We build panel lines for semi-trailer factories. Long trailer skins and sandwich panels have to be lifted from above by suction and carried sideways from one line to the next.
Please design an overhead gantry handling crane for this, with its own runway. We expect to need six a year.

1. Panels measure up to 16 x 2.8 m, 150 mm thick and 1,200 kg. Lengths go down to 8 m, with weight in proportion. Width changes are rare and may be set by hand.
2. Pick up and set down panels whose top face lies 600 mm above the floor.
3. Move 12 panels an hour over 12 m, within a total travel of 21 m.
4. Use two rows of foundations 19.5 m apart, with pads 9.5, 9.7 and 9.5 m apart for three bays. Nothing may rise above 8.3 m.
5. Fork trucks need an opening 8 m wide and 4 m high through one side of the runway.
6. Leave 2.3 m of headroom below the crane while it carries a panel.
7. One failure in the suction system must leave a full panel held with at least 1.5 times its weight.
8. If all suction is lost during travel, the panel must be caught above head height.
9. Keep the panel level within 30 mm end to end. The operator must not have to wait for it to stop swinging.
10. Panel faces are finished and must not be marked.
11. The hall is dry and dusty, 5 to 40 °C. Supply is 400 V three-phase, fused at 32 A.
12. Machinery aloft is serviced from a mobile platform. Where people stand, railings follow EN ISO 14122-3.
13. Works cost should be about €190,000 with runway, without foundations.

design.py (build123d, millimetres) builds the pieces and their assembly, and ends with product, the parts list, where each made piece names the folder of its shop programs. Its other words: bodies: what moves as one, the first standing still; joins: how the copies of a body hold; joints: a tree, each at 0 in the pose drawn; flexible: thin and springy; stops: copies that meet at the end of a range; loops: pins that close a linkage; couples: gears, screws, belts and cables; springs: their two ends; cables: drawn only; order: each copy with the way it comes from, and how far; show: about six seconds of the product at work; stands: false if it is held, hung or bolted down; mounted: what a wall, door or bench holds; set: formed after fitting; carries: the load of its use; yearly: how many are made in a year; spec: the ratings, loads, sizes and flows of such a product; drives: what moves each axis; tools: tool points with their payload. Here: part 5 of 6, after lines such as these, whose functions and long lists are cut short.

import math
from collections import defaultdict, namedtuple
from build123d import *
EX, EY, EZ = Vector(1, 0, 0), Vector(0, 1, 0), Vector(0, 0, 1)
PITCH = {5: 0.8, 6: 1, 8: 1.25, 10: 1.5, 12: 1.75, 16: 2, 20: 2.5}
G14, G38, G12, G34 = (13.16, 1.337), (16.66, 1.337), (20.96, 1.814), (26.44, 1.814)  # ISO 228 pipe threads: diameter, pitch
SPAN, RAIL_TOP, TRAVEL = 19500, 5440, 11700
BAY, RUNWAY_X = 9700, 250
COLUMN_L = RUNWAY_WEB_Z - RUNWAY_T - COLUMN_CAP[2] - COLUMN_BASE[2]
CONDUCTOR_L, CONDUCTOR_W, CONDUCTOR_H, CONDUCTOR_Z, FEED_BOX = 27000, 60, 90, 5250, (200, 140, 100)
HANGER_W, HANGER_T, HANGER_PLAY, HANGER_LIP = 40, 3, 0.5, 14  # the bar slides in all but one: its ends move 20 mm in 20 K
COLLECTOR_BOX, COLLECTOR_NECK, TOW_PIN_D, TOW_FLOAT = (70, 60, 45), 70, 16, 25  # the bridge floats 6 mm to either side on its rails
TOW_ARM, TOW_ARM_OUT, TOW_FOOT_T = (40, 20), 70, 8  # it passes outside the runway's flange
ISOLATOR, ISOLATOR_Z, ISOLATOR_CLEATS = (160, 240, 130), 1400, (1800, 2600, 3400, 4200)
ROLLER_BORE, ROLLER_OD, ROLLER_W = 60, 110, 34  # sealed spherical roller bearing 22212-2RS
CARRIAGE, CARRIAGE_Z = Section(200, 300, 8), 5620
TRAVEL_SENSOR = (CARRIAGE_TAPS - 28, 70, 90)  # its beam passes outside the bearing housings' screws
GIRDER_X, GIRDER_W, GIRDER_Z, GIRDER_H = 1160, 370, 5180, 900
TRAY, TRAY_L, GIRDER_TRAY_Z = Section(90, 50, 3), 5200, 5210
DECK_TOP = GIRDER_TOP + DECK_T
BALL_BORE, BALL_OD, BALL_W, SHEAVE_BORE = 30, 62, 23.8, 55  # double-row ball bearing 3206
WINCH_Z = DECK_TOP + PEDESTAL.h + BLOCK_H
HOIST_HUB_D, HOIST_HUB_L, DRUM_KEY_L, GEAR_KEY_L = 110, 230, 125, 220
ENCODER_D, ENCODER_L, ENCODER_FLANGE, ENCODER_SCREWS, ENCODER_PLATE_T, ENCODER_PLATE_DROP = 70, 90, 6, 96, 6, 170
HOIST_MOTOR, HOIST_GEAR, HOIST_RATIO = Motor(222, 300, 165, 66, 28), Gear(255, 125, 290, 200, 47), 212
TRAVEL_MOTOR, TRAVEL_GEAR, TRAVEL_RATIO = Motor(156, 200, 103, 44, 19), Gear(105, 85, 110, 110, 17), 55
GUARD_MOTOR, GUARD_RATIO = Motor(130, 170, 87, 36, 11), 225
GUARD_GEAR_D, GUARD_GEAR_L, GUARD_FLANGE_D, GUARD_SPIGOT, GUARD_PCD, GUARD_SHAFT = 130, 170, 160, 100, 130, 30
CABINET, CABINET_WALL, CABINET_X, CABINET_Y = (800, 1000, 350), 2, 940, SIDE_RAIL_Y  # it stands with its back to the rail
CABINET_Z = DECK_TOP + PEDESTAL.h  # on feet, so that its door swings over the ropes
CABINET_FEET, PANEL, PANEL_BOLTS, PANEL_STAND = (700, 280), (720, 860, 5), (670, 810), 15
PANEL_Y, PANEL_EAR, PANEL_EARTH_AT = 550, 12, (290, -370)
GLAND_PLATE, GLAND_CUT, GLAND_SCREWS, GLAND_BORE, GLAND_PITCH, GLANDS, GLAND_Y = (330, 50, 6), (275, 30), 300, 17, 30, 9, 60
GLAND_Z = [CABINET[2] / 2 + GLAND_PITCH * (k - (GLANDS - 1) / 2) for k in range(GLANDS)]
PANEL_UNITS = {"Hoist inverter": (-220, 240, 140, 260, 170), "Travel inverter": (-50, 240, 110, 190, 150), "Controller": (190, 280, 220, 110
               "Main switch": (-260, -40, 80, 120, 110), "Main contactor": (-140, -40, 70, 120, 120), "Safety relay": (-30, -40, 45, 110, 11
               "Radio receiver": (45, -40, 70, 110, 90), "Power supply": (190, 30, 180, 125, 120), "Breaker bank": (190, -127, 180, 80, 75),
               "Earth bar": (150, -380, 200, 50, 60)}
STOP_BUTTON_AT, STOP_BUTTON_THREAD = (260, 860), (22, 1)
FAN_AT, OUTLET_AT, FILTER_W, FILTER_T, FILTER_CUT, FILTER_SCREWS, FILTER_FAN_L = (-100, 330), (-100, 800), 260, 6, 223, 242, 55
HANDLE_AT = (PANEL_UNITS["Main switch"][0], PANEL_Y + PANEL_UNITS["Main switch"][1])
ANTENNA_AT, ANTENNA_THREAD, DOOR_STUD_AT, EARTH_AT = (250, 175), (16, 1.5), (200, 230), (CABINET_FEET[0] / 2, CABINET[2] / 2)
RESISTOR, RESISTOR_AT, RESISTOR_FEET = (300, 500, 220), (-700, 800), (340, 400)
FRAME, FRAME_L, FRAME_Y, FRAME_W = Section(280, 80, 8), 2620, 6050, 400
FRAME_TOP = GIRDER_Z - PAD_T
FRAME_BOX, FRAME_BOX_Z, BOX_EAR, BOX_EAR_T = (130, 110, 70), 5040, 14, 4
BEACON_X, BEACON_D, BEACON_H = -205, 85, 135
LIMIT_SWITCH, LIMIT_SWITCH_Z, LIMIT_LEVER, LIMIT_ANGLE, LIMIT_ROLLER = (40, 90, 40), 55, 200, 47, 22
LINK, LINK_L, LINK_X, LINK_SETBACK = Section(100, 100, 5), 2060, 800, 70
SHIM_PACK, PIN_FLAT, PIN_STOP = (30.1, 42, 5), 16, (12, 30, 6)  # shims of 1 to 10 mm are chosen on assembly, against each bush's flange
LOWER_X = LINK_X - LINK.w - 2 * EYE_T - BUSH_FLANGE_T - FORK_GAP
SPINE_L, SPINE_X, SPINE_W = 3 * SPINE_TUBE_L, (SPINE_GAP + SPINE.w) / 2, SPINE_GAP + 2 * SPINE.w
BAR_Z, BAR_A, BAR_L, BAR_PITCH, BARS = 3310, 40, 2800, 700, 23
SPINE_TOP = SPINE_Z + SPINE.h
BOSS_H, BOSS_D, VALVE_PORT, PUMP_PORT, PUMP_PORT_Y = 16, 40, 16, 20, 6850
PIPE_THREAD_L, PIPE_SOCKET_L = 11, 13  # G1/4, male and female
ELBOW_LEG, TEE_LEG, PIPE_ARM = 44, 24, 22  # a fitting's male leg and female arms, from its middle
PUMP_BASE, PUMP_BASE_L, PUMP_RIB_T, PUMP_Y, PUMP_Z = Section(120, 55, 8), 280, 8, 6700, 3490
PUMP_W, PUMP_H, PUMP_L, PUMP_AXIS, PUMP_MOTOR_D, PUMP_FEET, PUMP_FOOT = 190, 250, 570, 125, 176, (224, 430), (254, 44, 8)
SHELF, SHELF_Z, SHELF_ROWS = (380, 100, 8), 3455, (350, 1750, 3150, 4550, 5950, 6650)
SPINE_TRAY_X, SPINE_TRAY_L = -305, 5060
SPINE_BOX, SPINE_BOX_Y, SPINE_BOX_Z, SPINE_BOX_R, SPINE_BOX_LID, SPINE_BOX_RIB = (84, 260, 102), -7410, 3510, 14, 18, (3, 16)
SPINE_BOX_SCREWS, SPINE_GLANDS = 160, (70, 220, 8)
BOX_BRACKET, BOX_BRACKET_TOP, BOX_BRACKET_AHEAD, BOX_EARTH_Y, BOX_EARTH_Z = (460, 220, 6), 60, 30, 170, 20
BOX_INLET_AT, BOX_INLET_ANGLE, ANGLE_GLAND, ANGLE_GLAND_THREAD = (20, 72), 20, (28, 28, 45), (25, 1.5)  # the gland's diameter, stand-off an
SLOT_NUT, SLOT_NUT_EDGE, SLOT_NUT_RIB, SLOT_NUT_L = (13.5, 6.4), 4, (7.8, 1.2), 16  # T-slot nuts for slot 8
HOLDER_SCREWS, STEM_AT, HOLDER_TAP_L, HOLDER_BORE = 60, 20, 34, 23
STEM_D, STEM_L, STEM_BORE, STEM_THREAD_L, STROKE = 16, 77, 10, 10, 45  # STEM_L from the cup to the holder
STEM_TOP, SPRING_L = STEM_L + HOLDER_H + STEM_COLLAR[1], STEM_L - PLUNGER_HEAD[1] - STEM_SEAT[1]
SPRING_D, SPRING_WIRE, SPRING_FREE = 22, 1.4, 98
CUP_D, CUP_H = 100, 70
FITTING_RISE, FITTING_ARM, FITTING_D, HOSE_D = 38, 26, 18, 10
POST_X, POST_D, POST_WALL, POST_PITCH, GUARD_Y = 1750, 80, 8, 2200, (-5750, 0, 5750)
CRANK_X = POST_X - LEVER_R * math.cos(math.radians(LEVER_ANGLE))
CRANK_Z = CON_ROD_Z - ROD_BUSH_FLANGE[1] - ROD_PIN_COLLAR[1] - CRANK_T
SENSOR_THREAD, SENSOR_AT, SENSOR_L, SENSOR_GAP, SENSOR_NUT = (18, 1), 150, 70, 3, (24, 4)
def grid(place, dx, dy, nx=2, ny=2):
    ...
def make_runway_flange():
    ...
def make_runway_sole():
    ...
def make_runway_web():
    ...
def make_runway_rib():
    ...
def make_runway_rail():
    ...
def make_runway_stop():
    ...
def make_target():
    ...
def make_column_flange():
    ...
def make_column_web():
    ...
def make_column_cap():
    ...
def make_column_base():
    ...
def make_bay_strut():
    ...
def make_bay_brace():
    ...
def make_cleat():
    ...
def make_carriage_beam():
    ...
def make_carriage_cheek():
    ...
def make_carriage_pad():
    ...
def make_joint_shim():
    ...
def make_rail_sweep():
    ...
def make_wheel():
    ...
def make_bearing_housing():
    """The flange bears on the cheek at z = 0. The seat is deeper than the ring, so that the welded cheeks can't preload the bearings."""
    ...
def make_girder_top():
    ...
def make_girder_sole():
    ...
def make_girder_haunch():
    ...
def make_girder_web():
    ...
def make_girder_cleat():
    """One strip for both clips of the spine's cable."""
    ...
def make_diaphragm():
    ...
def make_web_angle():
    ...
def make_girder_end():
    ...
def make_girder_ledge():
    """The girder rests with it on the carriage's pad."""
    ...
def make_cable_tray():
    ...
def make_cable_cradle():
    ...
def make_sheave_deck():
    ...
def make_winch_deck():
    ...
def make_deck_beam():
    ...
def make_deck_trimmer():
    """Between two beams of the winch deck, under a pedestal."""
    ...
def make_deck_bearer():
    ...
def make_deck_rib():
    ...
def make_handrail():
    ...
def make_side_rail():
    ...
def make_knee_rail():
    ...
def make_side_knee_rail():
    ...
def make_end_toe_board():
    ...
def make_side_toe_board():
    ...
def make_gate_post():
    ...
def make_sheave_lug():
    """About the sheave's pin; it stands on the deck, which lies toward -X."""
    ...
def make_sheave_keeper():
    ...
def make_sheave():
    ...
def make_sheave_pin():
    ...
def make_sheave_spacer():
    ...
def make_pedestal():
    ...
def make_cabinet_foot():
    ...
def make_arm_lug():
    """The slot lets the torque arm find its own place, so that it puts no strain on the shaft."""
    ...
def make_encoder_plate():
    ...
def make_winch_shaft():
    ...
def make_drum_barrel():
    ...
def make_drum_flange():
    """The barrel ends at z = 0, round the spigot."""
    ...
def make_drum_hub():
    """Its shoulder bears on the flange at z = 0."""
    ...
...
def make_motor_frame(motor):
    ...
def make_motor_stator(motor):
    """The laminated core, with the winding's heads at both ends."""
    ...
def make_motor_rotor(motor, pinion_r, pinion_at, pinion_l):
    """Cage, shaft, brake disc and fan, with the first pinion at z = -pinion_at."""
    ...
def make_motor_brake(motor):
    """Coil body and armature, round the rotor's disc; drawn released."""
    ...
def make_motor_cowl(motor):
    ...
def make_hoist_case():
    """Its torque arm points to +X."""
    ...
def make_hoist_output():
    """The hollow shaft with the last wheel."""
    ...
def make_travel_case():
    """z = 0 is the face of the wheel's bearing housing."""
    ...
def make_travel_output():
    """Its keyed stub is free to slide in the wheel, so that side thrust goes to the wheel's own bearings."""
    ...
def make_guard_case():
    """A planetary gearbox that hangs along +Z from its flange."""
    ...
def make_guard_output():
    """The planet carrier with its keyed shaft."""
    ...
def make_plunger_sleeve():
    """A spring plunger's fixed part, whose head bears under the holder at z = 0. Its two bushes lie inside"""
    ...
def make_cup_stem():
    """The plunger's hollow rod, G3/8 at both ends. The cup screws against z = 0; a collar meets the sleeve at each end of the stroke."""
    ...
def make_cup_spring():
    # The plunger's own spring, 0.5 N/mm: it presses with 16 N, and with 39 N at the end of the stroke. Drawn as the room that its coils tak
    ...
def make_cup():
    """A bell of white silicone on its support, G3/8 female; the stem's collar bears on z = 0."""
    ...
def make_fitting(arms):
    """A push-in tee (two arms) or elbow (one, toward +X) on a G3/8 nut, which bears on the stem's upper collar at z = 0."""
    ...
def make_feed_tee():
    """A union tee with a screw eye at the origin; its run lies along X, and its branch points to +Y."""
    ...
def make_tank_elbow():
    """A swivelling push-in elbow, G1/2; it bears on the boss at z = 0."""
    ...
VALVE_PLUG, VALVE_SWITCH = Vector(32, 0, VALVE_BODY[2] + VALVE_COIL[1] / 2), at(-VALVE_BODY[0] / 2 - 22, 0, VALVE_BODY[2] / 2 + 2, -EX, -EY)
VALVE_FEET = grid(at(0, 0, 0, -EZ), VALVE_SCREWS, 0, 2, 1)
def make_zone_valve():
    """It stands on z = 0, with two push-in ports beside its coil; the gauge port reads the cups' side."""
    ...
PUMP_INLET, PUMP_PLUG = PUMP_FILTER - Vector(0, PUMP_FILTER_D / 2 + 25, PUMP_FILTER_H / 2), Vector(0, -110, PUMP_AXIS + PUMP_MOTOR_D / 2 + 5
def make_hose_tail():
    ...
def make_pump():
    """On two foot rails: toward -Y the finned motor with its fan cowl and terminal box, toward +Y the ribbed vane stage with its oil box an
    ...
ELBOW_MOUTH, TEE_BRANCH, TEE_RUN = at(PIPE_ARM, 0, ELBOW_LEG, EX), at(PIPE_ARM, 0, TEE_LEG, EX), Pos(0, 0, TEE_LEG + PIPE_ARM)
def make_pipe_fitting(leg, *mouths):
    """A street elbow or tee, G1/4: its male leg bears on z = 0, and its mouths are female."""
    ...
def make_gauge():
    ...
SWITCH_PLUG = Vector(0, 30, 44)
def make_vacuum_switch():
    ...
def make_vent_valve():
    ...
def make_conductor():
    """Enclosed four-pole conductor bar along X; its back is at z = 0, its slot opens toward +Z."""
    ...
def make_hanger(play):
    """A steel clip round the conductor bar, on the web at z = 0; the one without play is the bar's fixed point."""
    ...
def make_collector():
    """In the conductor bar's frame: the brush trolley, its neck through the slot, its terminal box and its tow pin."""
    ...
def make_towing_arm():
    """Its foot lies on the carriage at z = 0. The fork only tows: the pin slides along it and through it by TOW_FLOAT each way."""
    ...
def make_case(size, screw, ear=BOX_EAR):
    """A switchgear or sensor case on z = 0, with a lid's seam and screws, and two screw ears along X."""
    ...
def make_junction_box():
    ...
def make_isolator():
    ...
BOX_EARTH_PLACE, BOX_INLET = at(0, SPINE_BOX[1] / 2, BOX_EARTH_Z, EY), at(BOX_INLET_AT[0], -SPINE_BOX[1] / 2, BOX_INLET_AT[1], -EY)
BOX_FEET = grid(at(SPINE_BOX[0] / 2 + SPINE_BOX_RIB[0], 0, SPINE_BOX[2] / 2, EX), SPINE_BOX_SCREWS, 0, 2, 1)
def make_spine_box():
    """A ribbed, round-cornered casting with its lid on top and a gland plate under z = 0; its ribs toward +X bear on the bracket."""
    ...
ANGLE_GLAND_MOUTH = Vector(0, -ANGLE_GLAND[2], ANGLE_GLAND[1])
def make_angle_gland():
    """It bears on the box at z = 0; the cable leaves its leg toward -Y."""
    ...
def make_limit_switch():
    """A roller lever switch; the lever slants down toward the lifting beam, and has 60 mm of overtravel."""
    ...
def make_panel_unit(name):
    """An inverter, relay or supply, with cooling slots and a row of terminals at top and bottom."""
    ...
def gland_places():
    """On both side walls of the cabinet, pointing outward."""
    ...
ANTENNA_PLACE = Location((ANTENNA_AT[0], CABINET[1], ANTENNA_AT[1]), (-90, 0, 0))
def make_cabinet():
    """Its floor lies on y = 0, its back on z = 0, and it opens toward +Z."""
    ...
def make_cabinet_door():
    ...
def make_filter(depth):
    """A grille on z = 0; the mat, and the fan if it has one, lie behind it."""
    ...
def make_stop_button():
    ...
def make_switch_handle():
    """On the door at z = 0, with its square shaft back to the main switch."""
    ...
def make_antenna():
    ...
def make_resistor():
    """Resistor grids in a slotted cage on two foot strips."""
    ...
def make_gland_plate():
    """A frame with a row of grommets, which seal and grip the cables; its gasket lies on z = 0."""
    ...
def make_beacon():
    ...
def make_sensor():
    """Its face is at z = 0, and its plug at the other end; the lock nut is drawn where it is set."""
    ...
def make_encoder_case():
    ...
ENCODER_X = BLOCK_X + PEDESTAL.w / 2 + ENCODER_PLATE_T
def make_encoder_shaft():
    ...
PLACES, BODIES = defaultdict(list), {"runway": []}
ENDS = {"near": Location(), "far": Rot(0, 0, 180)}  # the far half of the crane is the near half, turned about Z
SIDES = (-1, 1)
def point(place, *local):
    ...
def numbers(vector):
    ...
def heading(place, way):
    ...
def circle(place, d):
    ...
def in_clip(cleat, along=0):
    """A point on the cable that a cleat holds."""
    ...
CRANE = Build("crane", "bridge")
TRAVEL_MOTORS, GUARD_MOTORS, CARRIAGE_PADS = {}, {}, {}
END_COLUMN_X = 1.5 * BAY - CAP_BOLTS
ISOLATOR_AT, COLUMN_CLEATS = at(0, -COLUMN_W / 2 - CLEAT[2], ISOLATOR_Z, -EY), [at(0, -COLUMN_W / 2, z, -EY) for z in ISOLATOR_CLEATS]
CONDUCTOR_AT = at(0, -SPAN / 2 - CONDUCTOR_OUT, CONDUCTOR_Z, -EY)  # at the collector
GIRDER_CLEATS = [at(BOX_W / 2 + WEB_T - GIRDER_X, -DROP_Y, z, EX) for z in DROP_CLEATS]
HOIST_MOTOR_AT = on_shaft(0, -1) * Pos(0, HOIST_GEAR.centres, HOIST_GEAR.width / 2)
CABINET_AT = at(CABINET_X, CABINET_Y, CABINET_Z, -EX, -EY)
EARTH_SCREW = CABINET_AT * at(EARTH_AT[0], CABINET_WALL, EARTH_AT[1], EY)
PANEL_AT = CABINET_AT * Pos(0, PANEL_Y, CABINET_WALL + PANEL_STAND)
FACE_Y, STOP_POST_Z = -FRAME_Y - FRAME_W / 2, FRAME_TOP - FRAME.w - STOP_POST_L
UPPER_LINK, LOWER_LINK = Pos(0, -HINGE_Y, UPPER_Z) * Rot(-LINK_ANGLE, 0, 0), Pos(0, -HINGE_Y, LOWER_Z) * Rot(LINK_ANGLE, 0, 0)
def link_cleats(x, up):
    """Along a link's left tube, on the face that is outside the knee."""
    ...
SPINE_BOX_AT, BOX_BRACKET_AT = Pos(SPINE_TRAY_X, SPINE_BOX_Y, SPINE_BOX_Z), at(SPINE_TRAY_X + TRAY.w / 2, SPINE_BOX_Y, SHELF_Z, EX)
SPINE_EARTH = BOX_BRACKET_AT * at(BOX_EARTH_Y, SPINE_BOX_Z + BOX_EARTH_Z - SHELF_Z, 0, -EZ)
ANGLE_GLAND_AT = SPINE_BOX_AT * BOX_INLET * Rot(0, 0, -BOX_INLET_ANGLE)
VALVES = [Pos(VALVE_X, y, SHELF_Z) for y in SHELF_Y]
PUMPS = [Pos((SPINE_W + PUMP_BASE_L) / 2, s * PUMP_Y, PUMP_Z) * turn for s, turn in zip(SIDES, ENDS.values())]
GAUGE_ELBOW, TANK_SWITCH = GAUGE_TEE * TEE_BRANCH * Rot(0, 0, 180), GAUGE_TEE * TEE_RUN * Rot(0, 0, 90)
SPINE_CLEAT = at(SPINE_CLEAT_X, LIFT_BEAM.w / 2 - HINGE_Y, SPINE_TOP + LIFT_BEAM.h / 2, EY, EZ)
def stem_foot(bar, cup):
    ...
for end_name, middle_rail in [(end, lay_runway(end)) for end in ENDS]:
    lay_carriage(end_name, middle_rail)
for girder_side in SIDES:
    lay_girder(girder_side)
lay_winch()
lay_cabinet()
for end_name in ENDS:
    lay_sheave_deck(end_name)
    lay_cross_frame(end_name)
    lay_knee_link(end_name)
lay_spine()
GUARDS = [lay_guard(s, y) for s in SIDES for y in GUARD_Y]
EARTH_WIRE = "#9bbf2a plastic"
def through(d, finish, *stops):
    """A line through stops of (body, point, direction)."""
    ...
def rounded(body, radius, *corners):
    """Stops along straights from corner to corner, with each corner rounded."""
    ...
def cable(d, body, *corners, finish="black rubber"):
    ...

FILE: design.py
def entry(motor, place, run=120):
    """The last two corners of a cable to a motor's terminal box."""
    return point(place, terminal_entry(motor) + EX * run), point(place, terminal_entry(motor))


def terminal(name, dx=0, end=-1, out=70):
    """A terminal of a unit in the cabinet, and a corner in front of it."""
    x, y, _, h, depth = PANEL_UNITS[name]
    return point(PANEL_AT, x + dx, y + end * (h / 2 - 9), PANEL[2] + depth - 25), point(PANEL_AT, x + dx, y + end * (h / 2 - 9), PANEL[2] + 170 + out)


def gland_z(gland):
    """Glands are counted from the cabinet's door."""
    return GLAND_Z[-1 - gland]


def from_cabinet(t, gland, unit, dx=0):
    """From a unit's terminal out through a grommet of the gland plate toward t * Y, and down on the deck; the first five lead to the left."""
    lane = CABINET_Y + t * (CABINET[0] / 2 + 62 + 16 * min(gland, GLANDS - 1 - gland))
    inside, x, z = CABINET_Y + t * (CABINET[0] / 2 - 90 - 20 * gland), CABINET_X - gland_z(gland), CABINET_Z + GLAND_Y
    start, front = terminal(unit, dx, out=20 + 10 * gland)
    return [start, front, (front.X, inside, z + 110), (x, inside, z), (x, CABINET_Y + t * (CABINET[0] / 2 + 115), z), (x, lane, DECK_TOP + 9)], lane


def bridge_cables():
    lines, edge, flat = [], GIRDER_X + GIRDER_W / 2, DECK_TOP + 9
    for (s, y), motor in GUARD_MOTORS.items():
        k = GUARD_Y.index(y)
        corners, lane = from_cabinet(1 if k else -1, (0, 0, 1)[k] if s < 0 else (6, 8, 7)[k], "Starter bank", 70 * (k - 1) + 25 * s)
        before, box = entry(GUARD_MOTOR, motor, 140)
        toward = math.copysign(1, before.Y - lane)
        if s < 0 and k != 1:  # down into the tray, and along it
            tray, z = -edge - 32, GIRDER_TRAY_Z + TRAY.wall + 8
            corners += [(tray, lane, flat), (tray, lane, z), (tray, before.Y - toward * 450, z), (tray, before.Y - toward * 250, z + 90), (-edge - 72, before.Y, z + 90)]
        else:
            corners += [(s * (edge - 30), lane, flat), (s * (edge - 30), before.Y - toward * 110, flat), (s * (edge + 72), before.Y, flat)] if k != 1 else [(s * (edge + 72), lane, flat), (s * (edge + 72), before.Y, flat - 300)]
        lines.append(cable(12, "bridge", *corners, (s * (edge + 72), before.Y, FRAME_TOP - 60), before, box))
        for t in SIDES:
            plug, lid = Vector(s * CRANK_X, motor.position.Y + t * SENSOR_AT, CRANK_Z - SENSOR_GAP - SENSOR_L), point(motor, -s * t * 20, 0.65 * GUARD_MOTOR.d, GUARD_MOTOR.length / 2 - 0.27 * GUARD_MOTOR.d)
            lines.append(cable(5, "bridge", plug, plug - EZ * 70, (lid.X, plug.Y - t * 60, lid.Z + 80), lid + EZ * 60, lid))
    for (end, turn), t in zip(ENDS.items(), SIDES):
        corners, lane = from_cabinet(t, 5, "Travel inverter", 25 * t)
        before, box = entry(TRAVEL_MOTOR, TRAVEL_MOTORS[end])
        x = edge - 90
        lines.append(cable(12, "bridge", *corners, (x, lane, flat), (x, box.Y - t * 300, flat), (before.X, box.Y - t * 200, flat), (before.X, box.Y - t * 100, box.Z + 60), before, box))
        for k, (unit, dx) in enumerate((("Controller", 30 * t), ("Safety relay", 12 * t))):  # horn and beacon; the final limit switch's two contacts
            corners, lane = from_cabinet(t, 2 + k, unit, dx)
            x, top, out = GIRDER_W - edge + 25, FRAME_TOP + 7, -t * FACE_Y - t * 12 * k
            box, way = point(turn, FRAME_BOX[0] / 2, FACE_Y - 35 + 12 * k, FRAME_BOX_Z + 25), 110 - edge - 12 * k
            lines.append(cable(10, "bridge", *corners, (way, lane, flat), (way, out - t * 500, flat), (x - 90, out - t * 250, flat), (x + 30, out - t * 250, flat), (x + 30, out - t * 250, top + 100),
                               (x + 130, out - t * 40, top), (-t * 260, out - t * 40, top + 10), (-t * 240, box.Y, top + 10), (-t * 130, box.Y, box.Z), box))
        beacon, switch = (BEACON_X + BEACON_D / 2, FACE_Y + FRAME.h / 2, FRAME_TOP - FRAME.w - 18), STOP_POST_Z + LIMIT_SWITCH_Z + 30
        for corners in ([(-FRAME_BOX[0] / 2, FACE_Y - 35, FRAME_BOX_Z - 25), (-115, FACE_Y - 35, FRAME_BOX_Z - 25), (-115, FACE_Y - 35, beacon[2]), (-115, beacon[1], beacon[2]), beacon],
                        [(45, FACE_Y - 20, FRAME_BOX_Z - FRAME_BOX[1] / 2), (45, FACE_Y - 20, FRAME_TOP - FRAME.w + 50), (88, FACE_Y - 8, FRAME_TOP - FRAME.w - 30), (88, FACE_Y - 18, switch), (LIMIT_SWITCH[0] / 2, FACE_Y - 18, switch)]):
            lines.append(cable(7, "bridge", *[point(turn, *c) for c in corners]))
    x, out = edge - 130, (SPAN + CARRIAGE.w) / 2
    corners, lane = from_cabinet(1, 6, "Travel inverter")
    lines.append(cable(9, "bridge", *corners, (x, lane, flat), (x, out - 900, flat), (500, out - 150, flat), (0, out + 30, flat - 60), (0, out + 30, CARRIAGE_Z + TRAVEL_SENSOR[1] / 2)))
    corners, lane = from_cabinet(-1, 7, "Main switch")
    arm, trolley = -out - TOW_ARM_OUT - TOW_ARM[1] - 10, point(CONDUCTOR_AT, COLLECTOR_BOX[0] / 2, 0, COLLECTOR_NECK + COLLECTOR_BOX[2] / 2)
    lines.append(through(16, "black rubber", *rounded("bridge", 80, *corners, (x, lane, flat), (x, 900 - out, flat), (500, 150 - out, flat), (0, arm, flat - 60), (0, arm, CARRIAGE_Z - 120)),
                         ("bridge", (230, arm + 30, CONDUCTOR_Z + 60), -EZ), ("collector", trolley, -EX)))  # a loose loop lets the collector float
    corners, lane = from_cabinet(-1, 4, "Hoist inverter")
    before, box = entry(HOIST_MOTOR, HOIST_MOTOR_AT)
    x = -HOIST_GEAR.width / 2 - 25
    lines.append(cable(16, "bridge", *corners, (x, lane, flat), (x, lane, box.Z), (x, before.Y, box.Z), before, box))
    corners, lane = from_cabinet(1, 4, "Hoist inverter", 40)
    x, y = RESISTOR_AT[0], RESISTOR_AT[1] + RESISTOR[1] / 2
    lines.append(cable(12, "bridge", *corners, (x, lane, flat), (x, y + 120, flat + 30), (x, y, flat + 30)))
    corners, lane = from_cabinet(-1, 8, "Controller", -70)
    lines.append(cable(9, "bridge", *corners[:-1], (ENCODER_X + ENCODER_L + 80, 0, WINCH_Z), (ENCODER_X + ENCODER_L, 0, WINCH_Z)))

    # From the isolator up its column to the conductor bar's feed box
    column, feed = Pos(RUNWAY_X + END_COLUMN_X, -SPAN / 2, 0), point(CONDUCTOR_AT, RUNWAY_X + CONDUCTOR_L / 2 + FEED_BOX[0], 0, FEED_BOX[2] / 2)
    x, y, _ = point(column, in_clip(COLUMN_CLEATS[0]))
    lines.append(cable(16, "runway", (x, y, ISOLATOR_Z + ISOLATOR[1] / 2), (x, y, ISOLATOR_CLEATS[-1] + 80), (x, y - 30, COLUMN_L - 80), (x, y - 30, COLUMN_L + 200), (x, feed.Y, feed.Z - 300), (x, feed.Y, feed.Z), feed))

    # Down the near knee link to the spine: clipped to the girder, to both links and to the spine, with a loose loop at each hinge
    corners, lane = from_cabinet(-1, 1, "Starter bank", -200)
    web, upper, lower = in_clip(GIRDER_CLEATS[0]), link_cleats(LINK_X, 1), link_cleats(LOWER_X, -1)
    x, foot, floor, tray = 135 - edge, in_clip(SPINE_CLEAT), SHELF_Z + TRAY.wall + 9, SPINE_TRAY_X - 31
    gland, leg = point(ANGLE_GLAND_AT, ANGLE_GLAND_MOUTH), heading(ANGLE_GLAND_AT, -EY)
    lines.append(through(16, "black rubber", *rounded("bridge", 60, *corners, (x, lane, flat), (x, web.Y + 300, flat), (x + 120, web.Y, flat), (web.X + 70, web.Y, flat), (web.X + 70, web.Y, flat - 130),
                                                      in_clip(GIRDER_CLEATS[0], 60), in_clip(GIRDER_CLEATS[-1], -20)),
                         ("bridge", (200 - LINK_X, web.Y - 40, FRAME_TOP - 20), -EZ),
                         *rounded("near upper link", 80, in_clip(UPPER_LINK * upper[0], -20), in_clip(UPPER_LINK * upper[-1], 20)),
                         ("near upper link", point(UPPER_LINK, -(LINK_X + LOWER_X) / 2, LINK_L + 160, 0), heading(UPPER_LINK, Vector(0.6, 0, -1))),
                         *rounded("near lower link", 80, in_clip(LOWER_LINK * lower[-1], -20), in_clip(LOWER_LINK * lower[0], 20)),
                         ("spine", (-LOWER_X - 60, foot.Y + 90, SPINE_TOP - 20), (0.2, -1, -0.4)),
                         *rounded("spine", 55, in_clip(SPINE_CLEAT, -20), (tray, foot.Y, foot.Z), (tray, foot.Y, floor), (tray, gland.Y + 200, floor), gland + leg * (floor - gland.Z) / leg.Z, gland)))
    return lines


def spine_cables():
    """From the field box along the tray. A lead is where it leaves the tray, the height that it rises to, and its corners from there."""
    lines, leads, floor, glands = [], [], SHELF_Z + TRAY.wall, SPINE_BOX_Z - SPINE_GLANDS[2]
    for valve in VALVES:
        plug, switch = point(valve, VALVE_PLUG), point(valve * VALVE_SWITCH, SWITCH_PLUG)
        leads.append((plug.Y, plug.Z, [plug]))
        leads.append((switch.Y - 60, switch.Z + 30, [(switch.X + 50, switch.Y - 60, switch.Z + 30), switch + EZ * 30, switch]))
    for turn, pump, t in zip(ENDS.values(), PUMPS, SIDES):
        plug, way, leave = point(turn * TANK_SWITCH, SWITCH_PLUG), heading(turn * TANK_SWITCH, EY), t * (PUMP_Y + PUMP_L / 2)
        leads.append((leave, SPINE_TOP + 5, [(0, leave, SPINE_TOP + 5), (0, t * (SPINE_L / 2 - 100), SPINE_TOP + 5), plug + way * 25, plug]))
        plug, x, y, leave = point(pump, PUMP_PLUG), SPINE_TRAY_X + 26 + 5 * t, SPINE_BOX_Y + 95 + 6 * t, t * (PUMP_PORT_Y + 60)
        lines.append(cable(10, "spine", (x, y, glands), (x, y, floor + 5), (x, leave, floor + 5), (x, leave, SPINE_TOP + 20), (SPINE_W / 2 - 20, leave, SPINE_TOP + 20),
                           (SPINE_W / 2, plug.Y, plug.Z + 50), plug + EZ * 50, plug))
    for k, (leave, height, corners) in enumerate(leads):
        x, y, z = SPINE_TRAY_X + 11 - 6 * (k % 6), SPINE_BOX_Y + 80 - 7 * k, floor + 3 + 5.5 * (k // 6)
        lines.append(cable(5, "spine", (x, y, glands), (x, y, z), (x, leave, z), (x, leave, height), *corners))
    box = SPINE_BOX_AT * BOX_EARTH_PLACE
    return lines + [cable(4, "spine", point(box, 0, 0, 6), point(box, 0, 0, BOX_EARTH_Y - SPINE_BOX[1] / 2), point(SPINE_EARTH, 0, 0, 6), finish=EARTH_WIRE)]

def cabinet_wires():
    """Power and control between the units of the cabinet."""
    links = [("Main switch", "Main contactor", 8), ("Main contactor", "Breaker bank", 8), ("Main switch", "Breaker bank", 6), ("Breaker bank", "Starter bank", 6), ("Controller", "Starter bank", 4),
             ("Breaker bank", "Hoist inverter", 8), ("Breaker bank", "Travel inverter", 6), ("Breaker bank", "Power supply", 5), ("Power supply", "Controller", 4), ("Power supply", "Safety relay", 4),
             ("Safety relay", "Main contactor", 4), ("Safety relay", "Hoist inverter", 4), ("Safety relay", "Travel inverter", 4), ("Controller", "Hoist inverter", 4), ("Controller", "Travel inverter", 4),
             ("Controller", "Safety relay", 4), ("Power supply", "Radio receiver", 4), ("Radio receiver", "Safety relay", 4), ("Radio receiver", "Controller", 4)]
    lines = [cable(d, "bridge", *terminal(a, k % 3 * 10 - 10, 1, 20 + 5 * k), *terminal(b, k % 3 * 10 - 10, 1, 20 + 5 * k)[::-1]) for k, (a, b, d) in enumerate(links)]
    button, fan = point(CABINET_AT, *STOP_BUTTON_AT, CABINET[2] - 25), point(CABINET_AT, FAN_AT[0] + FILTER_CUT / 2, FAN_AT[1] + 80, CABINET[2] + 35 - FILTER_FAN_L)
    antenna, stud, screw = point(CABINET_AT * ANTENNA_PLACE, 0, 0, -12), point(CABINET_AT, *DOOR_STUD_AT, CABINET[2] + 2), point(EARTH_SCREW, 0, 0, 8)
    lines += [cable(5, "bridge", *terminal("Safety relay", 0, -1, 60), button + EX * 70, button), cable(5, "bridge", *terminal("Power supply", 0, -1, 60), fan - EY * 60, fan),
              cable(4, "bridge", *terminal("Radio receiver", 20, 1, 30), antenna - EZ * 60, antenna)]
    supply = point(CABINET_AT, CABINET[0] / 2 - 60, GLAND_Y, gland_z(7))
    plate = point(PANEL_AT, *PANEL_EARTH_AT, PANEL[2] + 6)
    earths = [(supply + EY * 120, supply), (screw + EZ * 50, screw), (stud + EX * 60, stud), (plate - EX * 120, plate)]
    return lines + [cable(6, "bridge", *terminal("Earth bar", 40 * (k - 1), -1, 20), *ends, finish=EARTH_WIRE) for k, ends in enumerate(earths)]


# ---------------------------------------------------------------- the assembly


def copies(piece, part):
    return [place * part for place in PLACES[piece]]


if __name__ == "__main__":
    assembly = Compound(children=[
        *copies("Column flange", make_column_flange()),  # Column flange
        *copies("Column web", make_column_web()),  # Column web
        *copies("Column cap", make_column_cap()),  # Column cap
        *copies("Column base", make_column_base()),  # Column base
        *copies("Column cleat", make_cleat()),  # Column cleat
        *copies("Bay strut", make_bay_strut()),  # Bay strut
        *copies("Bay brace", make_bay_brace()),  # Bay brace
        *copies("Runway flange", make_runway_flange()),  # Runway flange
        *copies("Runway sole", make_runway_sole()),  # Runway sole
        *copies("Runway web", make_runway_web()),  # Runway web
        *copies("Runway rib", make_runway_rib()),  # Runway rib
        *copies("Runway rail", make_runway_rail()),  # Runway rail
        *copies("Runway stop", make_runway_stop()),  # Runway stop
        *copies("Target", make_target()),  # Target
        *copies("Carriage beam", make_carriage_beam()),  # Carriage beam
        *copies("Carriage cheek", make_carriage_cheek()),  # Carriage cheek
        *copies("Carriage pad", make_carriage_pad()),  # Carriage pad
        *copies("Joint shim", make_joint_shim()),  # Joint shim
        *copies("Rail sweep", make_rail_sweep()),  # Rail sweep
        *copies("Wheel", make_wheel()),  # Wheel
        *copies("Bearing housing", make_bearing_housing()),  # Bearing housing
        *copies("Girder top", make_girder_top()),  # Girder top
        *copies("Girder sole", make_girder_sole()),  # Girder sole
        *copies("Girder haunch", make_girder_haunch()),  # Girder haunch
        *copies("Girder web", make_girder_web()),  # Girder web
        *copies("Diaphragm", make_diaphragm()),  # Diaphragm
        *copies("Web angle", make_web_angle()),  # Web angle
        *copies("Girder end", make_girder_end()),  # Girder end
        *copies("Girder ledge", make_girder_ledge()),  # Girder ledge
        *copies("Girder cleat", make_girder_cleat()),  # Girder cleat
        *copies("Girder tray", make_cable_tray()),  # Girder tray
        *copies("Cable cradle", make_cable_cradle()),  # Cable cradle
        *copies("Sheave deck", make_sheave_deck()),  # Sheave deck
        *copies("Winch deck", make_winch_deck()),  # Winch deck
        *copies("Deck beam", make_deck_beam()),  # Deck beam
        *copies("Deck trimmer", make_deck_trimmer()),  # Deck trimmer
        *copies("Deck bearer", make_deck_bearer()),  # Deck bearer
        *copies("Deck rib", make_deck_rib()),  # Deck rib
        *copies("Handrail", make_handrail()),  # Handrail
        *copies("Knee rail", make_knee_rail()),  # Knee rail
        *copies("Side rail", make_side_rail()),  # Side rail
        *copies("Side knee rail", make_side_knee_rail()),  # Side knee rail
        *copies("End toe board", make_end_toe_board()),  # End toe board
        *copies("Side toe board", make_side_toe_board()),  # Side toe board
        *copies("Gate post", make_gate_post()),  # Gate post
        *copies("Sheave lug", make_sheave_lug()),  # Sheave lug
        *copies("Sheave keeper", make_sheave_keeper()),  # Sheave keeper
        *copies("Sheave", make_sheave()),  # Sheave
        *copies("Sheave pin", make_sheave_pin()),  # Sheave pin
        *copies("Sheave spacer", make_sheave_spacer()),  # Sheave spacer
        *copies("Pedestal", make_pedestal()),  # Pedestal
        *copies("Cabinet foot", make_cabinet_foot()),  # Cabinet foot
        *copies("Arm lug", make_arm_lug()),  # Arm lug
        *copies("Encoder plate", make_encoder_plate()),  # Encoder plate
        *copies("Winch shaft", make_winch_shaft()),  # Winch shaft
        *copies("Drum barrel", make_drum_barrel()),  # Drum barrel
        *copies("Drum flange", make_drum_flange()),  # Drum flange
        *copies("Drum hub", make_drum_hub()),  # Drum hub
        *copies("Rope clamp", make_rope_clamp()),  # Rope clamp
        *copies("Drum hood", make_drum_hood()),  # Drum hood
        *copies("Drum keeper", make_drum_keeper()),  # Drum keeper
        *copies("Mounting panel", make_mounting_panel()),  # Mounting panel
        *copies("Frame face", make_frame_face()),  # Frame face
        *copies("Frame beam", make_frame_beam()),  # Frame beam
        *copies("Frame end", make_frame_end()),  # Frame end
        *copies("Frame pad", make_frame_pad()),  # Frame pad
        *copies("Stop post", make_stop_post()),  # Stop post
        *copies("Stop foot", make_stop_foot()),  # Stop foot
        *copies("Upper lug", make_upper_lug()),  # Upper lug
        *copies("Lower lug", make_lower_lug()),  # Lower lug
        *copies("Pin stop", make_pin_stop()),  # Pin stop
        *copies("Link tube", make_link_tube()),  # Link tube
        *copies("Link cap", make_link_cap()),  # Link cap
        *copies("Link eye", make_link_eye()),  # Link eye
        *copies("Upper tie", make_upper_tie()),  # Upper tie
        *copies("Lower tie", make_lower_tie()),  # Lower tie
        *copies("Knee beam", make_knee_beam()),  # Knee beam
        *copies("Link brace", make_link_brace()),  # Link brace
        *copies("Link cleat", make_cleat()),  # Link cleat
        *copies("Pin bush", make_pin_bush()),  # Pin bush
        *copies("Hinge pin", make_hinge_pin()),  # Hinge pin
        *copies("Knee pin", make_knee_pin()),  # Knee pin
        *copies("Spine tube", make_spine_tube()),  # Spine tube
        *copies("Spine middle tube", make_spine_middle_tube()),  # Spine middle tube
        *copies("Spine pump tube", make_spine_pump_tube()),  # Spine pump tube
        *copies("Valve boss", make_valve_boss()),  # Valve boss
        *copies("Pump boss", make_pump_boss()),  # Pump boss
        *copies("Spine strip", make_spine_strip()),  # Spine strip
        *copies("Track strip", make_track_strip()),  # Track strip
        *copies("Tank cap", make_tank_cap()),  # Tank cap
        *copies("Port cap", make_port_cap()),  # Port cap
        *copies("Spine end", make_spine_end()),  # Spine end
        *copies("Belly plate", make_belly_plate()),  # Belly plate
        *copies("Lifting beam", make_lifting_beam()),  # Lifting beam
        *copies("Rope sleeve", make_rope_sleeve()),  # Rope sleeve
        *copies("Hinge beam", make_hinge_beam()),  # Hinge beam
        *copies("Lifting tie", make_lifting_tie()),  # Lifting tie
        *copies("Pump base", make_pump_base()),  # Pump base
        *copies("Pump rib", make_pump_rib()),  # Pump rib
        *copies("Shelf", make_shelf()),  # Shelf
        *copies("Spine tray", make_spine_tray()),  # Spine tray
        *copies("Box bracket", make_box_bracket()),  # Box bracket
        *copies("Crossbar", make_crossbar()),  # Crossbar
        *copies("Saddle", make_saddle()),  # Saddle
        *copies("Nut plate", make_nut_plate()),  # Nut plate
        *copies("Clamp plate", make_clamp_plate()),  # Clamp plate
        *copies("Cup holder", make_cup_holder()),  # Cup holder
        *copies("Bracket pad", make_bracket_pad()),  # Bracket pad
        *copies("Bracket beam", make_bracket_beam()),  # Bracket beam
        *copies("Bracket rib", make_bracket_rib()),  # Bracket rib
        *copies("Gusset", make_gusset()),  # Gusset
        *copies("Sleeve", make_sleeve()),  # Sleeve
        *copies("Sleeve end", make_sleeve_end()),  # Sleeve end
        *copies("Post bush", make_post_bush()),  # Post bush
        *copies("Motor plate", make_motor_plate()),  # Motor plate
        *copies("Guard post", make_guard_post()),  # Guard post
        *copies("Post collar", make_post_collar()),  # Post collar
        *copies("Swing arm", make_swing_arm()),  # Swing arm
        *copies("Guard cap", make_guard_cap()),  # Guard cap
        *copies("Rail lug", make_rail_lug()),  # Rail lug
        *copies("Rail bush", make_rail_bush()),  # Rail bush
        *copies("Guard rail", make_guard_rail()),  # Guard rail
        *copies("Near guard rail", make_near_guard_rail()),  # Near guard rail
        *copies("Rail pad", make_rail_pad()),  # Rail pad
        *copies("Rail pin", make_rail_pin()),  # Rail pin
        *copies("Lever hub", make_lever_hub()),  # Lever hub
        *copies("Lever", make_lever()),  # Lever
        *copies("Crank hub", make_crank_hub()),  # Crank hub
        *copies("Crank", make_crank()),  # Crank
        *copies("Rod pin", make_rod_pin()),  # Rod pin
        *copies("Double pin", make_double_pin()),  # Double pin
        *copies("Tie rod", make_tie_rod()),  # Tie rod
        *copies("Connecting rod", make_connecting_rod()),  # Connecting rod
        *copies("Bolt M10x20", make_bolt(10, 20)),  # Bolt M10x20
        *copies("Bolt M12x30", make_bolt(12, 30)),  # Bolt M12x30
        *copies("Bolt M12x35", make_bolt(12, 35)),  # Bolt M12x35
        *copies("Bolt M12x45", make_bolt(12, 45)),  # Bolt M12x45
        *copies("Bolt M16x30", make_bolt(16, 30)),  # Bolt M16x30
        *copies("Bolt M20x50", make_bolt(20, 50)),  # Bolt M20x50
        *copies("Bolt M20x70", make_bolt(20, 70)),  # Bolt M20x70
        *copies("Bolt M20x100", make_bolt(20, 100)),  # Bolt M20x100
        *copies("Screw M5x8", make_screw(5, 8)),  # Screw M5x8
        *copies("Screw M5x10", make_screw(5, 10)),  # Screw M5x10
        *copies("Screw M5x12", make_screw(5, 12)),  # Screw M5x12
        *copies("Screw M6x8", make_screw(6, 8)),  # Screw M6x8
        *copies("Screw M6x12", make_screw(6, 12)),  # Screw M6x12
        *copies("Screw M6x14", make_screw(6, 14)),  # Screw M6x14
        *copies("Screw M6x16", make_screw(6, 16)),  # Screw M6x16
        *copies("Screw M8x12", make_screw(8, 12)),  # Screw M8x12
        *copies("Screw M8x16", make_screw(8, 16)),  # Screw M8x16
        *copies("Screw M8x25", make_screw(8, 25)),  # Screw M8x25
        *copies("Screw M12x30", make_screw(12, 30)),  # Screw M12x30
        *copies("Screw M12x70", make_screw(12, 70)),  # Screw M12x70
        *copies("Nut M16", make_nut(16)),  # Nut M16
        *copies("Nut M20", make_nut(20)),  # Nut M20
        *copies("Slot nut", make_slot_nut(1)),  # Slot nut
        *copies("Double slot nut", make_slot_nut(2)),  # Double slot nut
        *copies("Washer M20", make_ring(*WASHER)),  # Washer M20
        *copies("Large washer", make_ring(*LARGE_WASHER)),  # Large washer
        *copies("Lock washer", make_ring(*LOCK_WASHER)),  # Lock washer
        *copies("Shim pack", make_ring(*SHIM_PACK)),  # Shim pack
        *copies("Split pin", make_split_pin_opened_pin()),  # Split pin
        *copies("Dowel", make_dowel()),  # Dowel
        *copies("Cross pin", make_cross_pin()),  # Cross pin
        *copies("Grub screw", make_grub_screw()),  # Grub screw
        *copies("Circlip 20", make_circlip(20)),  # Circlip 20
        *copies("Circlip 30", make_circlip(30)),  # Circlip 30
        *copies("Bore circlip 62", make_bore_circlip()),  # Bore circlip 62
        *copies("Drum key", make_key(DRUM_KEY_L)),  # Drum key
        *copies("Gear key", make_key(GEAR_KEY_L)),  # Gear key
        *copies("Rod bush", make_rod_bush()),  # Rod bush
        *copies("Bar cap", make_bar_cap()),  # Bar cap
        *copies("Post plug", make_post_plug()),  # Post plug
        *copies("P-clip", make_p_clip_band()),  # P-clip
        *copies("P-clip liner", make_p_clip_liner()),  # P-clip liner
        *copies("Gate", make_gate()),  # Gate
        *copies("Gate toe board", make_gate_toe_board()),  # Gate toe board
        *copies("Buffer", make_buffer()),  # Buffer
        *copies("Roller bearing inner ring", make_ring(ROLLER_BORE, 84, ROLLER_W)),  # Roller bearing inner ring
        *copies("Roller bearing outer ring", make_ring(84.1, ROLLER_OD, ROLLER_W)),  # Roller bearing outer ring
        *copies("Ball bearing inner ring", make_ring(BALL_BORE, 44, BALL_W)),  # Ball bearing inner ring
        *copies("Ball bearing outer ring", make_ring(44.1, BALL_OD, BALL_W)),  # Ball bearing outer ring
        *copies("Pillow block housing", make_pillow_block()),  # Pillow block housing
        *copies("Pillow block inner ring", make_insert_ring()),  # Pillow block inner ring
        *copies("Rope terminal", make_rope_terminal()),  # Rope terminal
        *copies("Wedge socket", make_wedge_socket()),  # Wedge socket
        *copies("Hoist gear case", make_hoist_case()),  # Hoist gear case
        *copies("Hoist output", make_hoist_output()),  # Hoist output
        *copies("Hoist motor frame", make_motor_frame(HOIST_MOTOR)),  # Hoist motor frame
        *copies("Hoist stator", make_motor_stator(HOIST_MOTOR)),  # Hoist stator
        *copies("Hoist rotor", make_motor_rotor(HOIST_MOTOR, HOIST_GEAR.pinion_r, HOIST_GEAR.width / 2, 64)),  # Hoist rotor
        *copies("Hoist brake", make_motor_brake(HOIST_MOTOR)),  # Hoist brake
        *copies("Hoist cowl", make_motor_cowl(HOIST_MOTOR)),  # Hoist cowl
        *copies("Travel gear case", make_travel_case()),  # Travel gear case
        *copies("Travel output", make_travel_output()),  # Travel output
        *copies("Travel motor frame", make_motor_frame(TRAVEL_MOTOR)),  # Travel motor frame
        *copies("Travel stator", make_motor_stator(TRAVEL_MOTOR)),  # Travel stator
        *copies("Travel rotor", make_motor_rotor(TRAVEL_MOTOR, TRAVEL_GEAR.pinion_r, TRAVEL_GEAR.width / 2, 34)),  # Travel rotor
        *copies("Travel brake", make_motor_brake(TRAVEL_MOTOR)),  # Travel brake
        *copies("Travel cowl", make_motor_cowl(TRAVEL_MOTOR)),  # Travel cowl
        *copies("Guard gear case", make_guard_case()),  # Guard gear case
        *copies("Guard output", make_guard_output()),  # Guard output
        *copies("Guard motor frame", make_motor_frame(GUARD_MOTOR)),  # Guard motor frame
        *copies("Guard stator", make_motor_stator(GUARD_MOTOR)),  # Guard stator
        *copies("Guard rotor", make_motor_rotor(GUARD_MOTOR, 10, 28, 25)),  # Guard rotor
        *copies("Guard brake", make_motor_brake(GUARD_MOTOR)),  # Guard brake
        *copies("Guard cowl", make_motor_cowl(GUARD_MOTOR)),  # Guard cowl
        *copies("Plunger sleeve", make_plunger_sleeve()),  # Plunger sleeve
        *copies("Cup stem", make_cup_stem()),  # Cup stem
        *copies("Cup spring", make_cup_spring()),  # Cup spring
        *copies("Suction cup", make_cup()),  # Suction cup
        *copies("Hose tee", make_fitting(2)),  # Hose tee
        *copies("Hose elbow", make_fitting(1)),  # Hose elbow
        *copies("Feed tee", make_feed_tee()),  # Feed tee
        *copies("Tank elbow", make_tank_elbow()),  # Tank elbow
        *copies("Zone valve", make_zone_valve()),  # Zone valve
        *copies("Hose tail", make_hose_tail()),  # Hose tail
        *copies("Vacuum pump", make_pump()),  # Vacuum pump
        *copies("Pipe elbow", make_pipe_fitting(ELBOW_LEG, ELBOW_MOUTH)),  # Pipe elbow
        *copies("Pipe tee", make_pipe_fitting(TEE_LEG, TEE_BRANCH, TEE_RUN)),  # Pipe tee
        *copies("Vacuum gauge", make_gauge()),  # Vacuum gauge
        *copies("Vacuum switch", make_vacuum_switch()),  # Vacuum switch
        *copies("Vent valve", make_vent_valve()),  # Vent valve
        *copies("Conductor bar", make_conductor()),  # Conductor bar
        *copies("Conductor hanger", make_hanger(HANGER_PLAY)),  # Conductor hanger
        *copies("Conductor anchor", make_hanger(0)),  # Conductor anchor
        *copies("Collector", make_collector()),  # Collector
        *copies("Towing arm", make_towing_arm()),  # Towing arm
        *copies("Isolator", make_isolator()),  # Isolator
        *copies("Cabinet", make_cabinet()),  # Cabinet
        *copies("Cabinet door", make_cabinet_door()),  # Cabinet door
        *copies("Filter fan", make_filter(FILTER_FAN_L)),  # Filter fan
        *copies("Outlet filter", make_filter(20)),  # Outlet filter
        *copies("Gland plate", make_gland_plate()),  # Gland plate
        *copies("Stop button", make_stop_button()),  # Stop button
        *copies("Hoist inverter", make_panel_unit("Hoist inverter")),  # Hoist inverter
        *copies("Travel inverter", make_panel_unit("Travel inverter")),  # Travel inverter
        *copies("Controller", make_panel_unit("Controller")),  # Controller
        *copies("Main switch", make_panel_unit("Main switch")),  # Main switch
        *copies("Main contactor", make_panel_unit("Main contactor")),  # Main contactor
        *copies("Safety relay", make_panel_unit("Safety relay")),  # Safety relay
        *copies("Radio receiver", make_panel_unit("Radio receiver")),  # Radio receiver
        *copies("Power supply", make_panel_unit("Power supply")),  # Power supply
        *copies("Breaker bank", make_panel_unit("Breaker bank")),  # Breaker bank
        *copies("Earth bar", make_panel_unit("Earth bar")),  # Earth bar
        *copies("Starter bank", make_panel_unit("Starter bank")),  # Starter bank
        *copies("Switch handle", make_switch_handle()),  # Switch handle
        *copies("Antenna", make_antenna()),  # Antenna
        *copies("Braking resistor", make_resistor()),  # Braking resistor
        *copies("Junction box", make_junction_box()),  # Junction box
        *copies("Spine junction box", make_spine_box()),  # Spine junction box
        *copies("Angle gland", make_angle_gland()),  # Angle gland
        *copies("Limit switch", make_limit_switch()),  # Limit switch
        *copies("Beacon", make_beacon()),  # Beacon
        *copies("Guard sensor", make_sensor()),  # Guard sensor
        *copies("Travel sensor", make_case(TRAVEL_SENSOR, 8)),  # Travel sensor
        *copies("Encoder case", make_encoder_case()),  # Encoder case
        *copies("Encoder shaft", make_encoder_shaft()),  # Encoder shaft
    ])

S235, S355, C45, BRONZE = "mild steel S235", "structural steel S355", "steel C45", "sintered bronze"  # the bushes hold their own oil
BEARING_STEEL, GEAR_STEEL = "bearing steel 100Cr6", "case-hardening steel 16MnCr5"
GREEN, ORANGE, YELLOW, CREAM, GREY, MOTOR_GREY, ZINC = "#2f9636 paint", "#f08408 paint", "#ffd91a paint", "#ece9d8 paint", "#9a9ca3 paint", "#3c4148 paint", "zinc steel"
ROLLER_BEARING = "sealed spherical roller bearing BS2-2212-2RS, 60 x 110 x 34"
BALL_BEARING = "sealed double-row ball bearing 3206, 30 x 62 x 23.8"
PILLOW_BLOCK = "cast pillow block UCP216 with 80 mm insert ball bearing"
WEDGE_SOCKET = "wedge socket EN 13411-7 for 10 mm wire rope, with pin, eye bolt M16 and rope grip"
P_CLIP = "P-clip 16 mm, band 12 wide, rubber-lined steel, M5"
HOIST_DRIVE = "hoist gearmotor: shaft-mounted helical gearbox, ratio 212, 5000 N m, 80 mm hollow shaft, with rubber-bushed torque arm, motor 400 V 4 kW 1440 rpm and 60 N m spring brake"
TRAVEL_DRIVE = "travel gearmotor: parallel-shaft helical gearbox, ratio 55, 260 N m, with motor 400 V 0.75 kW 1400 rpm and 8 N m spring brake"
GUARD_DRIVE = "guard gearmotor: planetary gearbox, ratio 225, 250 N m, with motor 400 V 0.18 kW 1350 rpm and 4 N m spring brake"
CONDUCTOR_LINE = "enclosed conductor bar 4 x 40 A 400 V, with feed box, sliding hangers, fixed-point hanger and collector trolley"
PLUNGER = f"spring plunger for suction cups, M22 x 1.5, {STROKE} mm stroke, with two plain bushes, hollow rod G3/8 and spring of 0.5 N/mm, free length {SPRING_FREE}"
ENCLOSURE = "steel control cabinet 800 x 1000 x 370 with latched door"
ENCODER = "multi-turn absolute encoder with stator coupling and geared upper and lower limits, 24 V"


def made(folder, material, finish):
    return {"folder": folder, "material": material, "finish": finish}


def bought(name, material, finish, grams, *threads):
    return {"bought": name, "material": material, "finish": finish, "grams": grams, **({"threads": list(threads)} if threads else {})}


def circlip(name, grams):
    return {**bought(name, "spring steel", "blackened spring steel", grams), "flexible": True}


def thread(male, size, start, end, place=Location()):
    d, pitch = size if isinstance(size, tuple) else (size, PITCH[size])
    return {"male": male, "d": d, "pitch": pitch, "from": numbers(point(place, 0, 0, start)), "to": numbers(point(place, 0, 0, end))}


GUARD_FLANGE_THREADS = [thread(False, 8, 0, 16, place) for place in circle(Location(), GUARD_PCD)]
CABINET_THREADS = [thread(False, 8, PANEL_STAND, 0, place) for place in grid(Pos(0, PANEL_Y, CABINET_WALL), *PANEL_BOLTS)]
CABINET_THREADS += [thread(False, 5, 0, -8, place) for side in gland_places() for place in grid(side, GLAND_SCREWS, 0, 2, 1)]
CABINET_THREADS += [thread(False, ANTENNA_THREAD, 0, -CABINET_WALL, ANTENNA_PLACE)]
DOOR_THREADS = [thread(False, STOP_BUTTON_THREAD, 0, -CABINET_WALL, Pos(*spot, CABINET[2] + 20)) for spot in (STOP_BUTTON_AT, HANDLE_AT)]
DOOR_THREADS += [thread(False, 5, 0, -8, place) for spot in (FAN_AT, OUTLET_AT) for place in grid(Pos(*spot, CABINET[2] + 20), FILTER_SCREWS, FILTER_SCREWS)]
PIPE_MALE = thread(True, G14, 0, -PIPE_THREAD_L)
ELBOW_FEMALE, *TEE_FEMALES = [thread(False, G14, 0, -PIPE_SOCKET_L, mouth) for mouth in (ELBOW_MOUTH, TEE_BRANCH, TEE_RUN)]
VALVE_THREADS = [thread(False, 6, 0, -12, foot) for foot in VALVE_FEET] + [thread(False, G14, 0, -PIPE_SOCKET_L, VALVE_SWITCH)]
BOX_THREADS = [thread(False, 6, 0, -12, place) for place in (BOX_EARTH_PLACE, *BOX_FEET)] + [thread(False, ANGLE_GLAND_THREAD, 0, -12, BOX_INLET)]
SLOT_NUT_THREADS = {n: [thread(False, 6, SLOT_NUT_RIB[1], -SLOT_NUT[1], place) for place in grid(Location(), HOLDER_SCREWS, 0, n, 1)] for n in (1, 2)}
LAST_CUP = stem_foot(BARS - 1, 0)
SUCTION = {"of": "air", "bar": -0.6, "bore": 7, "in": numbers(LAST_CUP - EZ * (CUP_H - 20)), "out": numbers(LAST_CUP + EZ * (STEM_TOP + FITTING_RISE) + EX * (FITTING_ARM - 5))}

product = {
    "name": "Overhead vacuum crane for long panels",
    "yearly": 6,
    "pieces": {
        "Column flange": made("column_flange", S235, CREAM),
        "Column web": made("column_web", S235, CREAM),
        "Column cap": made("column_cap", S235, CREAM),
        "Column base": made("column_base", S235, CREAM),
        "Column cleat": made("cleat", S235, CREAM),
        "Bay strut": made("bay_strut", S235, CREAM),
        "Bay brace": made("bay_brace", S235, CREAM),
        "Runway flange": made("runway_flange", S235, CREAM),
        "Runway sole": made("runway_sole", S235, CREAM),
        "Runway web": made("runway_web", S235, CREAM),
        "Runway rib": made("runway_rib", S235, CREAM),
        "Runway rail": made("runway_rail", S355, "dark grey steel"),
        "Runway stop": made("runway_stop", S235, ORANGE),
        "Target": made("target", S235, "white paint"),
        "Carriage beam": made("carriage_beam", S355, GREEN),
        "Carriage cheek": made("carriage_cheek", S355, GREEN),
        "Carriage pad": made("carriage_pad", S355, GREEN),
        "Joint shim": made("joint_shim", S235, ZINC),
        "Rail sweep": made("rail_sweep", S355, GREEN),
        "Wheel": made("wheel", "alloy steel 42CrMo4", "steel"),
        "Bearing housing": made("bearing_housing", C45, "blackened steel"),
        "Girder top": made("girder_top", S355, GREEN),
        "Girder sole": made("girder_sole", S355, GREEN),
        "Girder haunch": made("girder_haunch", S355, GREEN),
        "Girder web": made("girder_web", S355, GREEN),
        "Diaphragm": made("diaphragm", S235, GREEN),
        "Web angle": made("web_angle", S235, GREEN),
        "Girder end": made("girder_end", S355, GREEN),
        "Girder ledge": made("girder_ledge", S355, GREEN),
        "Girder cleat": made("girder_cleat", S235, GREEN),
        "Girder tray": made("cable_tray", S235, GREEN),
        "Cable cradle": made("cable_cradle", S235, GREEN),
        "Sheave deck": made("sheave_deck", S235, GREEN),
        "Winch deck": made("winch_deck", S235, GREEN),
        "Deck beam": made("deck_beam", S235, GREEN),
        "Deck trimmer": made("deck_trimmer", S235, GREEN),
        "Deck bearer": made("deck_bearer", S355, GREEN),
        "Deck rib": made("deck_rib", S235, GREEN),
        "Handrail": made("handrail", S235, GREEN),
        "Knee rail": made("knee_rail", S235, GREEN),
        "Side rail": made("side_rail", S235, GREEN),
        "Side knee rail": made("side_knee_rail", S235, GREEN),
        "End toe board": made("end_toe_board", S235, GREEN),
        "Side toe board": made("side_toe_board", S235, GREEN),
        "Gate post": made("gate_post", S235, GREEN),
        "Sheave lug": made("sheave_lug", S355, GREEN),
        "Sheave keeper": made("sheave_keeper", S235, GREEN),
        "Sheave": made("sheave", C45, "blackened steel"),
        "Sheave pin": made("sheave_pin", C45, ZINC),
        "Sheave spacer": made("sheave_spacer", S235, ZINC),
        "Pedestal": made("pedestal", S235, GREEN),
        "Cabinet foot": made("cabinet_foot", S235, GREEN),
        "Arm lug": made("arm_lug", S355, GREEN),
        "Encoder plate": made("encoder_plate", S235, GREEN),
        "Winch shaft": made("winch_shaft", C45, "steel"),
        "Drum barrel": made("drum_barrel", S355, "blackened steel"),
        "Drum flange": made("drum_flange", S355, "blackened steel"),
        "Drum hub": made("drum_hub", S355, "blackened steel"),
        "Rope clamp": made("rope_clamp", S355, ZINC),
        "Drum hood": made("drum_hood", S235, GREEN),
        "Drum keeper": made("drum_keeper", S235, GREEN),
        "Mounting panel": made("mounting_panel", S235, ZINC),
        "Frame face": made("frame_face", S235, YELLOW),
        "Frame beam": made("frame_beam", S235, ORANGE),
        "Frame end": made("frame_end", S235, ORANGE),
        "Frame pad": made("frame_pad", S235, ORANGE),
        "Stop post": made("stop_post", S235, ORANGE),
        "Stop foot": made("stop_foot", S235, ORANGE),
        "Upper lug": made("upper_lug", S355, ORANGE),
        "Lower lug": made("lower_lug", S355, ORANGE),
        "Pin stop": made("pin_stop", S235, ORANGE),
        "Link tube": made("link_tube", S235, ORANGE),
        "Link cap": made("link_cap", S235, ORANGE),
        "Link eye": made("link_eye", S355, ORANGE),
        "Upper tie": made("upper_tie", S235, ORANGE),
        "Lower tie": made("lower_tie", S235, ORANGE),
        "Knee beam": made("knee_beam", S235, ORANGE),
        "Link brace": made("link_brace", S235, ORANGE),
        "Link cleat": made("cleat", S235, ORANGE),

        "Pin bush": made("pin_bush", BRONZE, "bronze"),
        "Hinge pin": made("hinge_pin", C45, ZINC),
        "Knee pin": made("knee_pin", C45, "blackened steel"),
        "Spine tube": made("spine_tube", S235, ORANGE),
        "Spine middle tube": made("spine_middle_tube", S235, ORANGE),
        "Spine pump tube": made("spine_pump_tube", S235, ORANGE),
        "Valve boss": made("valve_boss", S235, ORANGE),
        "Pump boss": made("pump_boss", S235, ORANGE),
        "Spine strip": made("spine_strip", S235, ORANGE),
        "Track strip": made("track_strip", S235, ORANGE),
        "Tank cap": made("tank_cap", S235, ORANGE),
        "Port cap": made("port_cap", S235, ORANGE),
        "Spine end": made("spine_end", S235, ORANGE),
        "Belly plate": made("belly_plate", S235, ORANGE),
        "Lifting beam": made("lifting_beam", S355, ORANGE),
        "Rope sleeve": made("rope_sleeve", S355, ORANGE),
        "Hinge beam": made("hinge_beam", S235, ORANGE),
        "Lifting tie": made("lifting_tie", S235, ORANGE),
        "Pump base": made("pump_base", S235, ORANGE),
        "Pump rib": made("pump_rib", S235, ORANGE),
        "Shelf": made("shelf", S235, GREY),
        "Spine tray": made("spine_tray", S235, GREY),
        "Box bracket": made("box_bracket", S235, GREY),
        "Crossbar": made("crossbar", "aluminium 6063-T6", "aluminium"),
        "Saddle": made("saddle", S235, ORANGE),
        "Nut plate": made("nut_plate", S235, "blackened steel"),
        "Clamp plate": made("clamp_plate", S355, ORANGE),
        "Cup holder": made("cup_holder", "aluminium 6061-T6", "#d99a48 anodised aluminium"),
        "Bracket pad": made("bracket_pad", S235, ORANGE),
        "Bracket beam": made("bracket_beam", S235, ORANGE),
        "Bracket rib": made("bracket_rib", S235, ORANGE),
        "Gusset": made("gusset", S235, ORANGE),
        "Sleeve": made("sleeve", S235, ORANGE),
        "Sleeve end": made("sleeve_end", S235, ORANGE),
        "Post bush": made("post_bush", BRONZE, "bronze"),
        "Motor plate": made("motor_plate", S235, ORANGE),
        "Guard post": made("guard_post", S355, ORANGE),
        "Post collar": made("post_collar", S235, ORANGE),
        "Swing arm": made("swing_arm", S355, ORANGE),
        "Guard cap": made("guard_cap", S235, ORANGE),
        "Rail lug": made("rail_lug", S355, ORANGE),
        "Rail bush": made("rail_bush", BRONZE, "bronze"),
        "Guard rail": made("guard_rail", S235, ORANGE),
        "Near guard rail": made("near_guard_rail", S235, ORANGE),
        "Rail pad": made("rail_pad", S235, ORANGE),
        "Rail pin": made("rail_pin", S355, "steel"),
        "Lever hub": made("lever_hub", S355, ORANGE),
        "Lever": made("lever", S355, ORANGE),
        "Crank hub": made("crank_hub", S355, ORANGE),
        "Crank": made("crank", S355, ORANGE),
        "Rod pin": made("rod_pin", C45, "blackened steel"),
        "Double pin": made("double_pin", C45, "blackened steel"),
        "Tie rod": made("tie_rod", S235, ORANGE),
        "Connecting rod": made("connecting_rod", S235, ORANGE),
        "Bolt M10x20": {"bought": "ISO4017 M10x20"},
        "Bolt M12x30": {"bought": "ISO4017 M12x30"},
        "Bolt M12x35": {"bought": "ISO4017 M12x35"},
        "Bolt M12x45": {"bought": "ISO4017 M12x45"},
        "Bolt M16x30": {"bought": "ISO4017 M16x30"},
        "Bolt M20x50": {"bought": "ISO4017 M20x50"},
        "Bolt M20x70": {"bought": "ISO4017 M20x70"},
        "Bolt M20x100": {"bought": "ISO4017 M20x100"},
        "Screw M5x8": {"bought": "ISO4762 M5x8"},
        "Screw M5x10": {"bought": "ISO4762 M5x10"},
        "Screw M5x12": {"bought": "ISO4762 M5x12"},
        "Screw M6x8": {"bought": "ISO4762 M6x8"},
        "Screw M6x12": {"bought": "ISO4762 M6x12"},
        "Screw M6x14": {"bought": "ISO4762 M6x14"},
        "Screw M6x16": {"bought": "ISO4762 M6x16"},
        "Screw M8x12": {"bought": "ISO4762 M8x12"},
        "Screw M8x16": {"bought": "ISO4762 M8x16"},
        "Screw M8x25": {"bought": "ISO4762 M8x25"},
        "Screw M12x30": {"bought": "ISO4762 M12x30"},
        "Screw M12x70": {"bought": "ISO4762 M12x70"},
        "Nut M16": {"bought": "ISO4032 M16"},
        "Nut M20": {"bought": "ISO4032 M20"},
        "Slot nut": bought("T-slot nut for profile, slot 8, M6, 16 long, steel", "mild steel", ZINC, 9.5, *SLOT_NUT_THREADS[1]),
        "Double slot nut": bought("double T-slot nut for profile, slot 8, 2 x M6 at 60, 76 long, steel", "mild steel", ZINC, 50, *SLOT_NUT_THREADS[2]),
        "Washer M20": {"bought": "ISO7089 M20"},
        "Large washer": bought("large washer ISO7093 M16, 50 x 3, zinc steel", "mild steel", ZINC, 41),
        "Lock washer": bought("wedge-locking washer pair M12, 13 x 19.5 x 2", "hardened steel", ZINC, 2.6),
        "Shim pack": bought("pack of five shim rings 30 x 42 x 1, steel, DIN 988", "mild steel", "steel", 26.5),
        "Split pin": {**bought("opened split pin ISO1234 4 x 25, in 16 mm pin, zinc-plated steel", "mild steel", ZINC, 2.924), "set": True},
        "Dowel": {"bought": "ISO2338 16x40"},
        "Cross pin": bought("slotted spring pin ISO 8752 16 x 100, heavy duty", "spring steel", "blackened spring steel", 94),
        "Grub screw": {"bought": "ISO4026 M12x12"},
        "Circlip 20": circlip("shaft circlip DIN 471 20 x 1.2, groove 19 x 1.3", 1.3),
        "Circlip 30": circlip("shaft circlip DIN 471 30 x 1.5, groove 28.6 x 1.6", 3.2),
        "Bore circlip 62": circlip("bore circlip DIN 472 62 x 2, groove 65 x 2.15", 12),
        "Drum key": bought("parallel key DIN6885 A 22 x 14 x 125, steel C45", C45, "steel", 291),
        "Gear key": bought("parallel key DIN6885 A 22 x 14 x 220, steel C45", C45, "steel", 520),
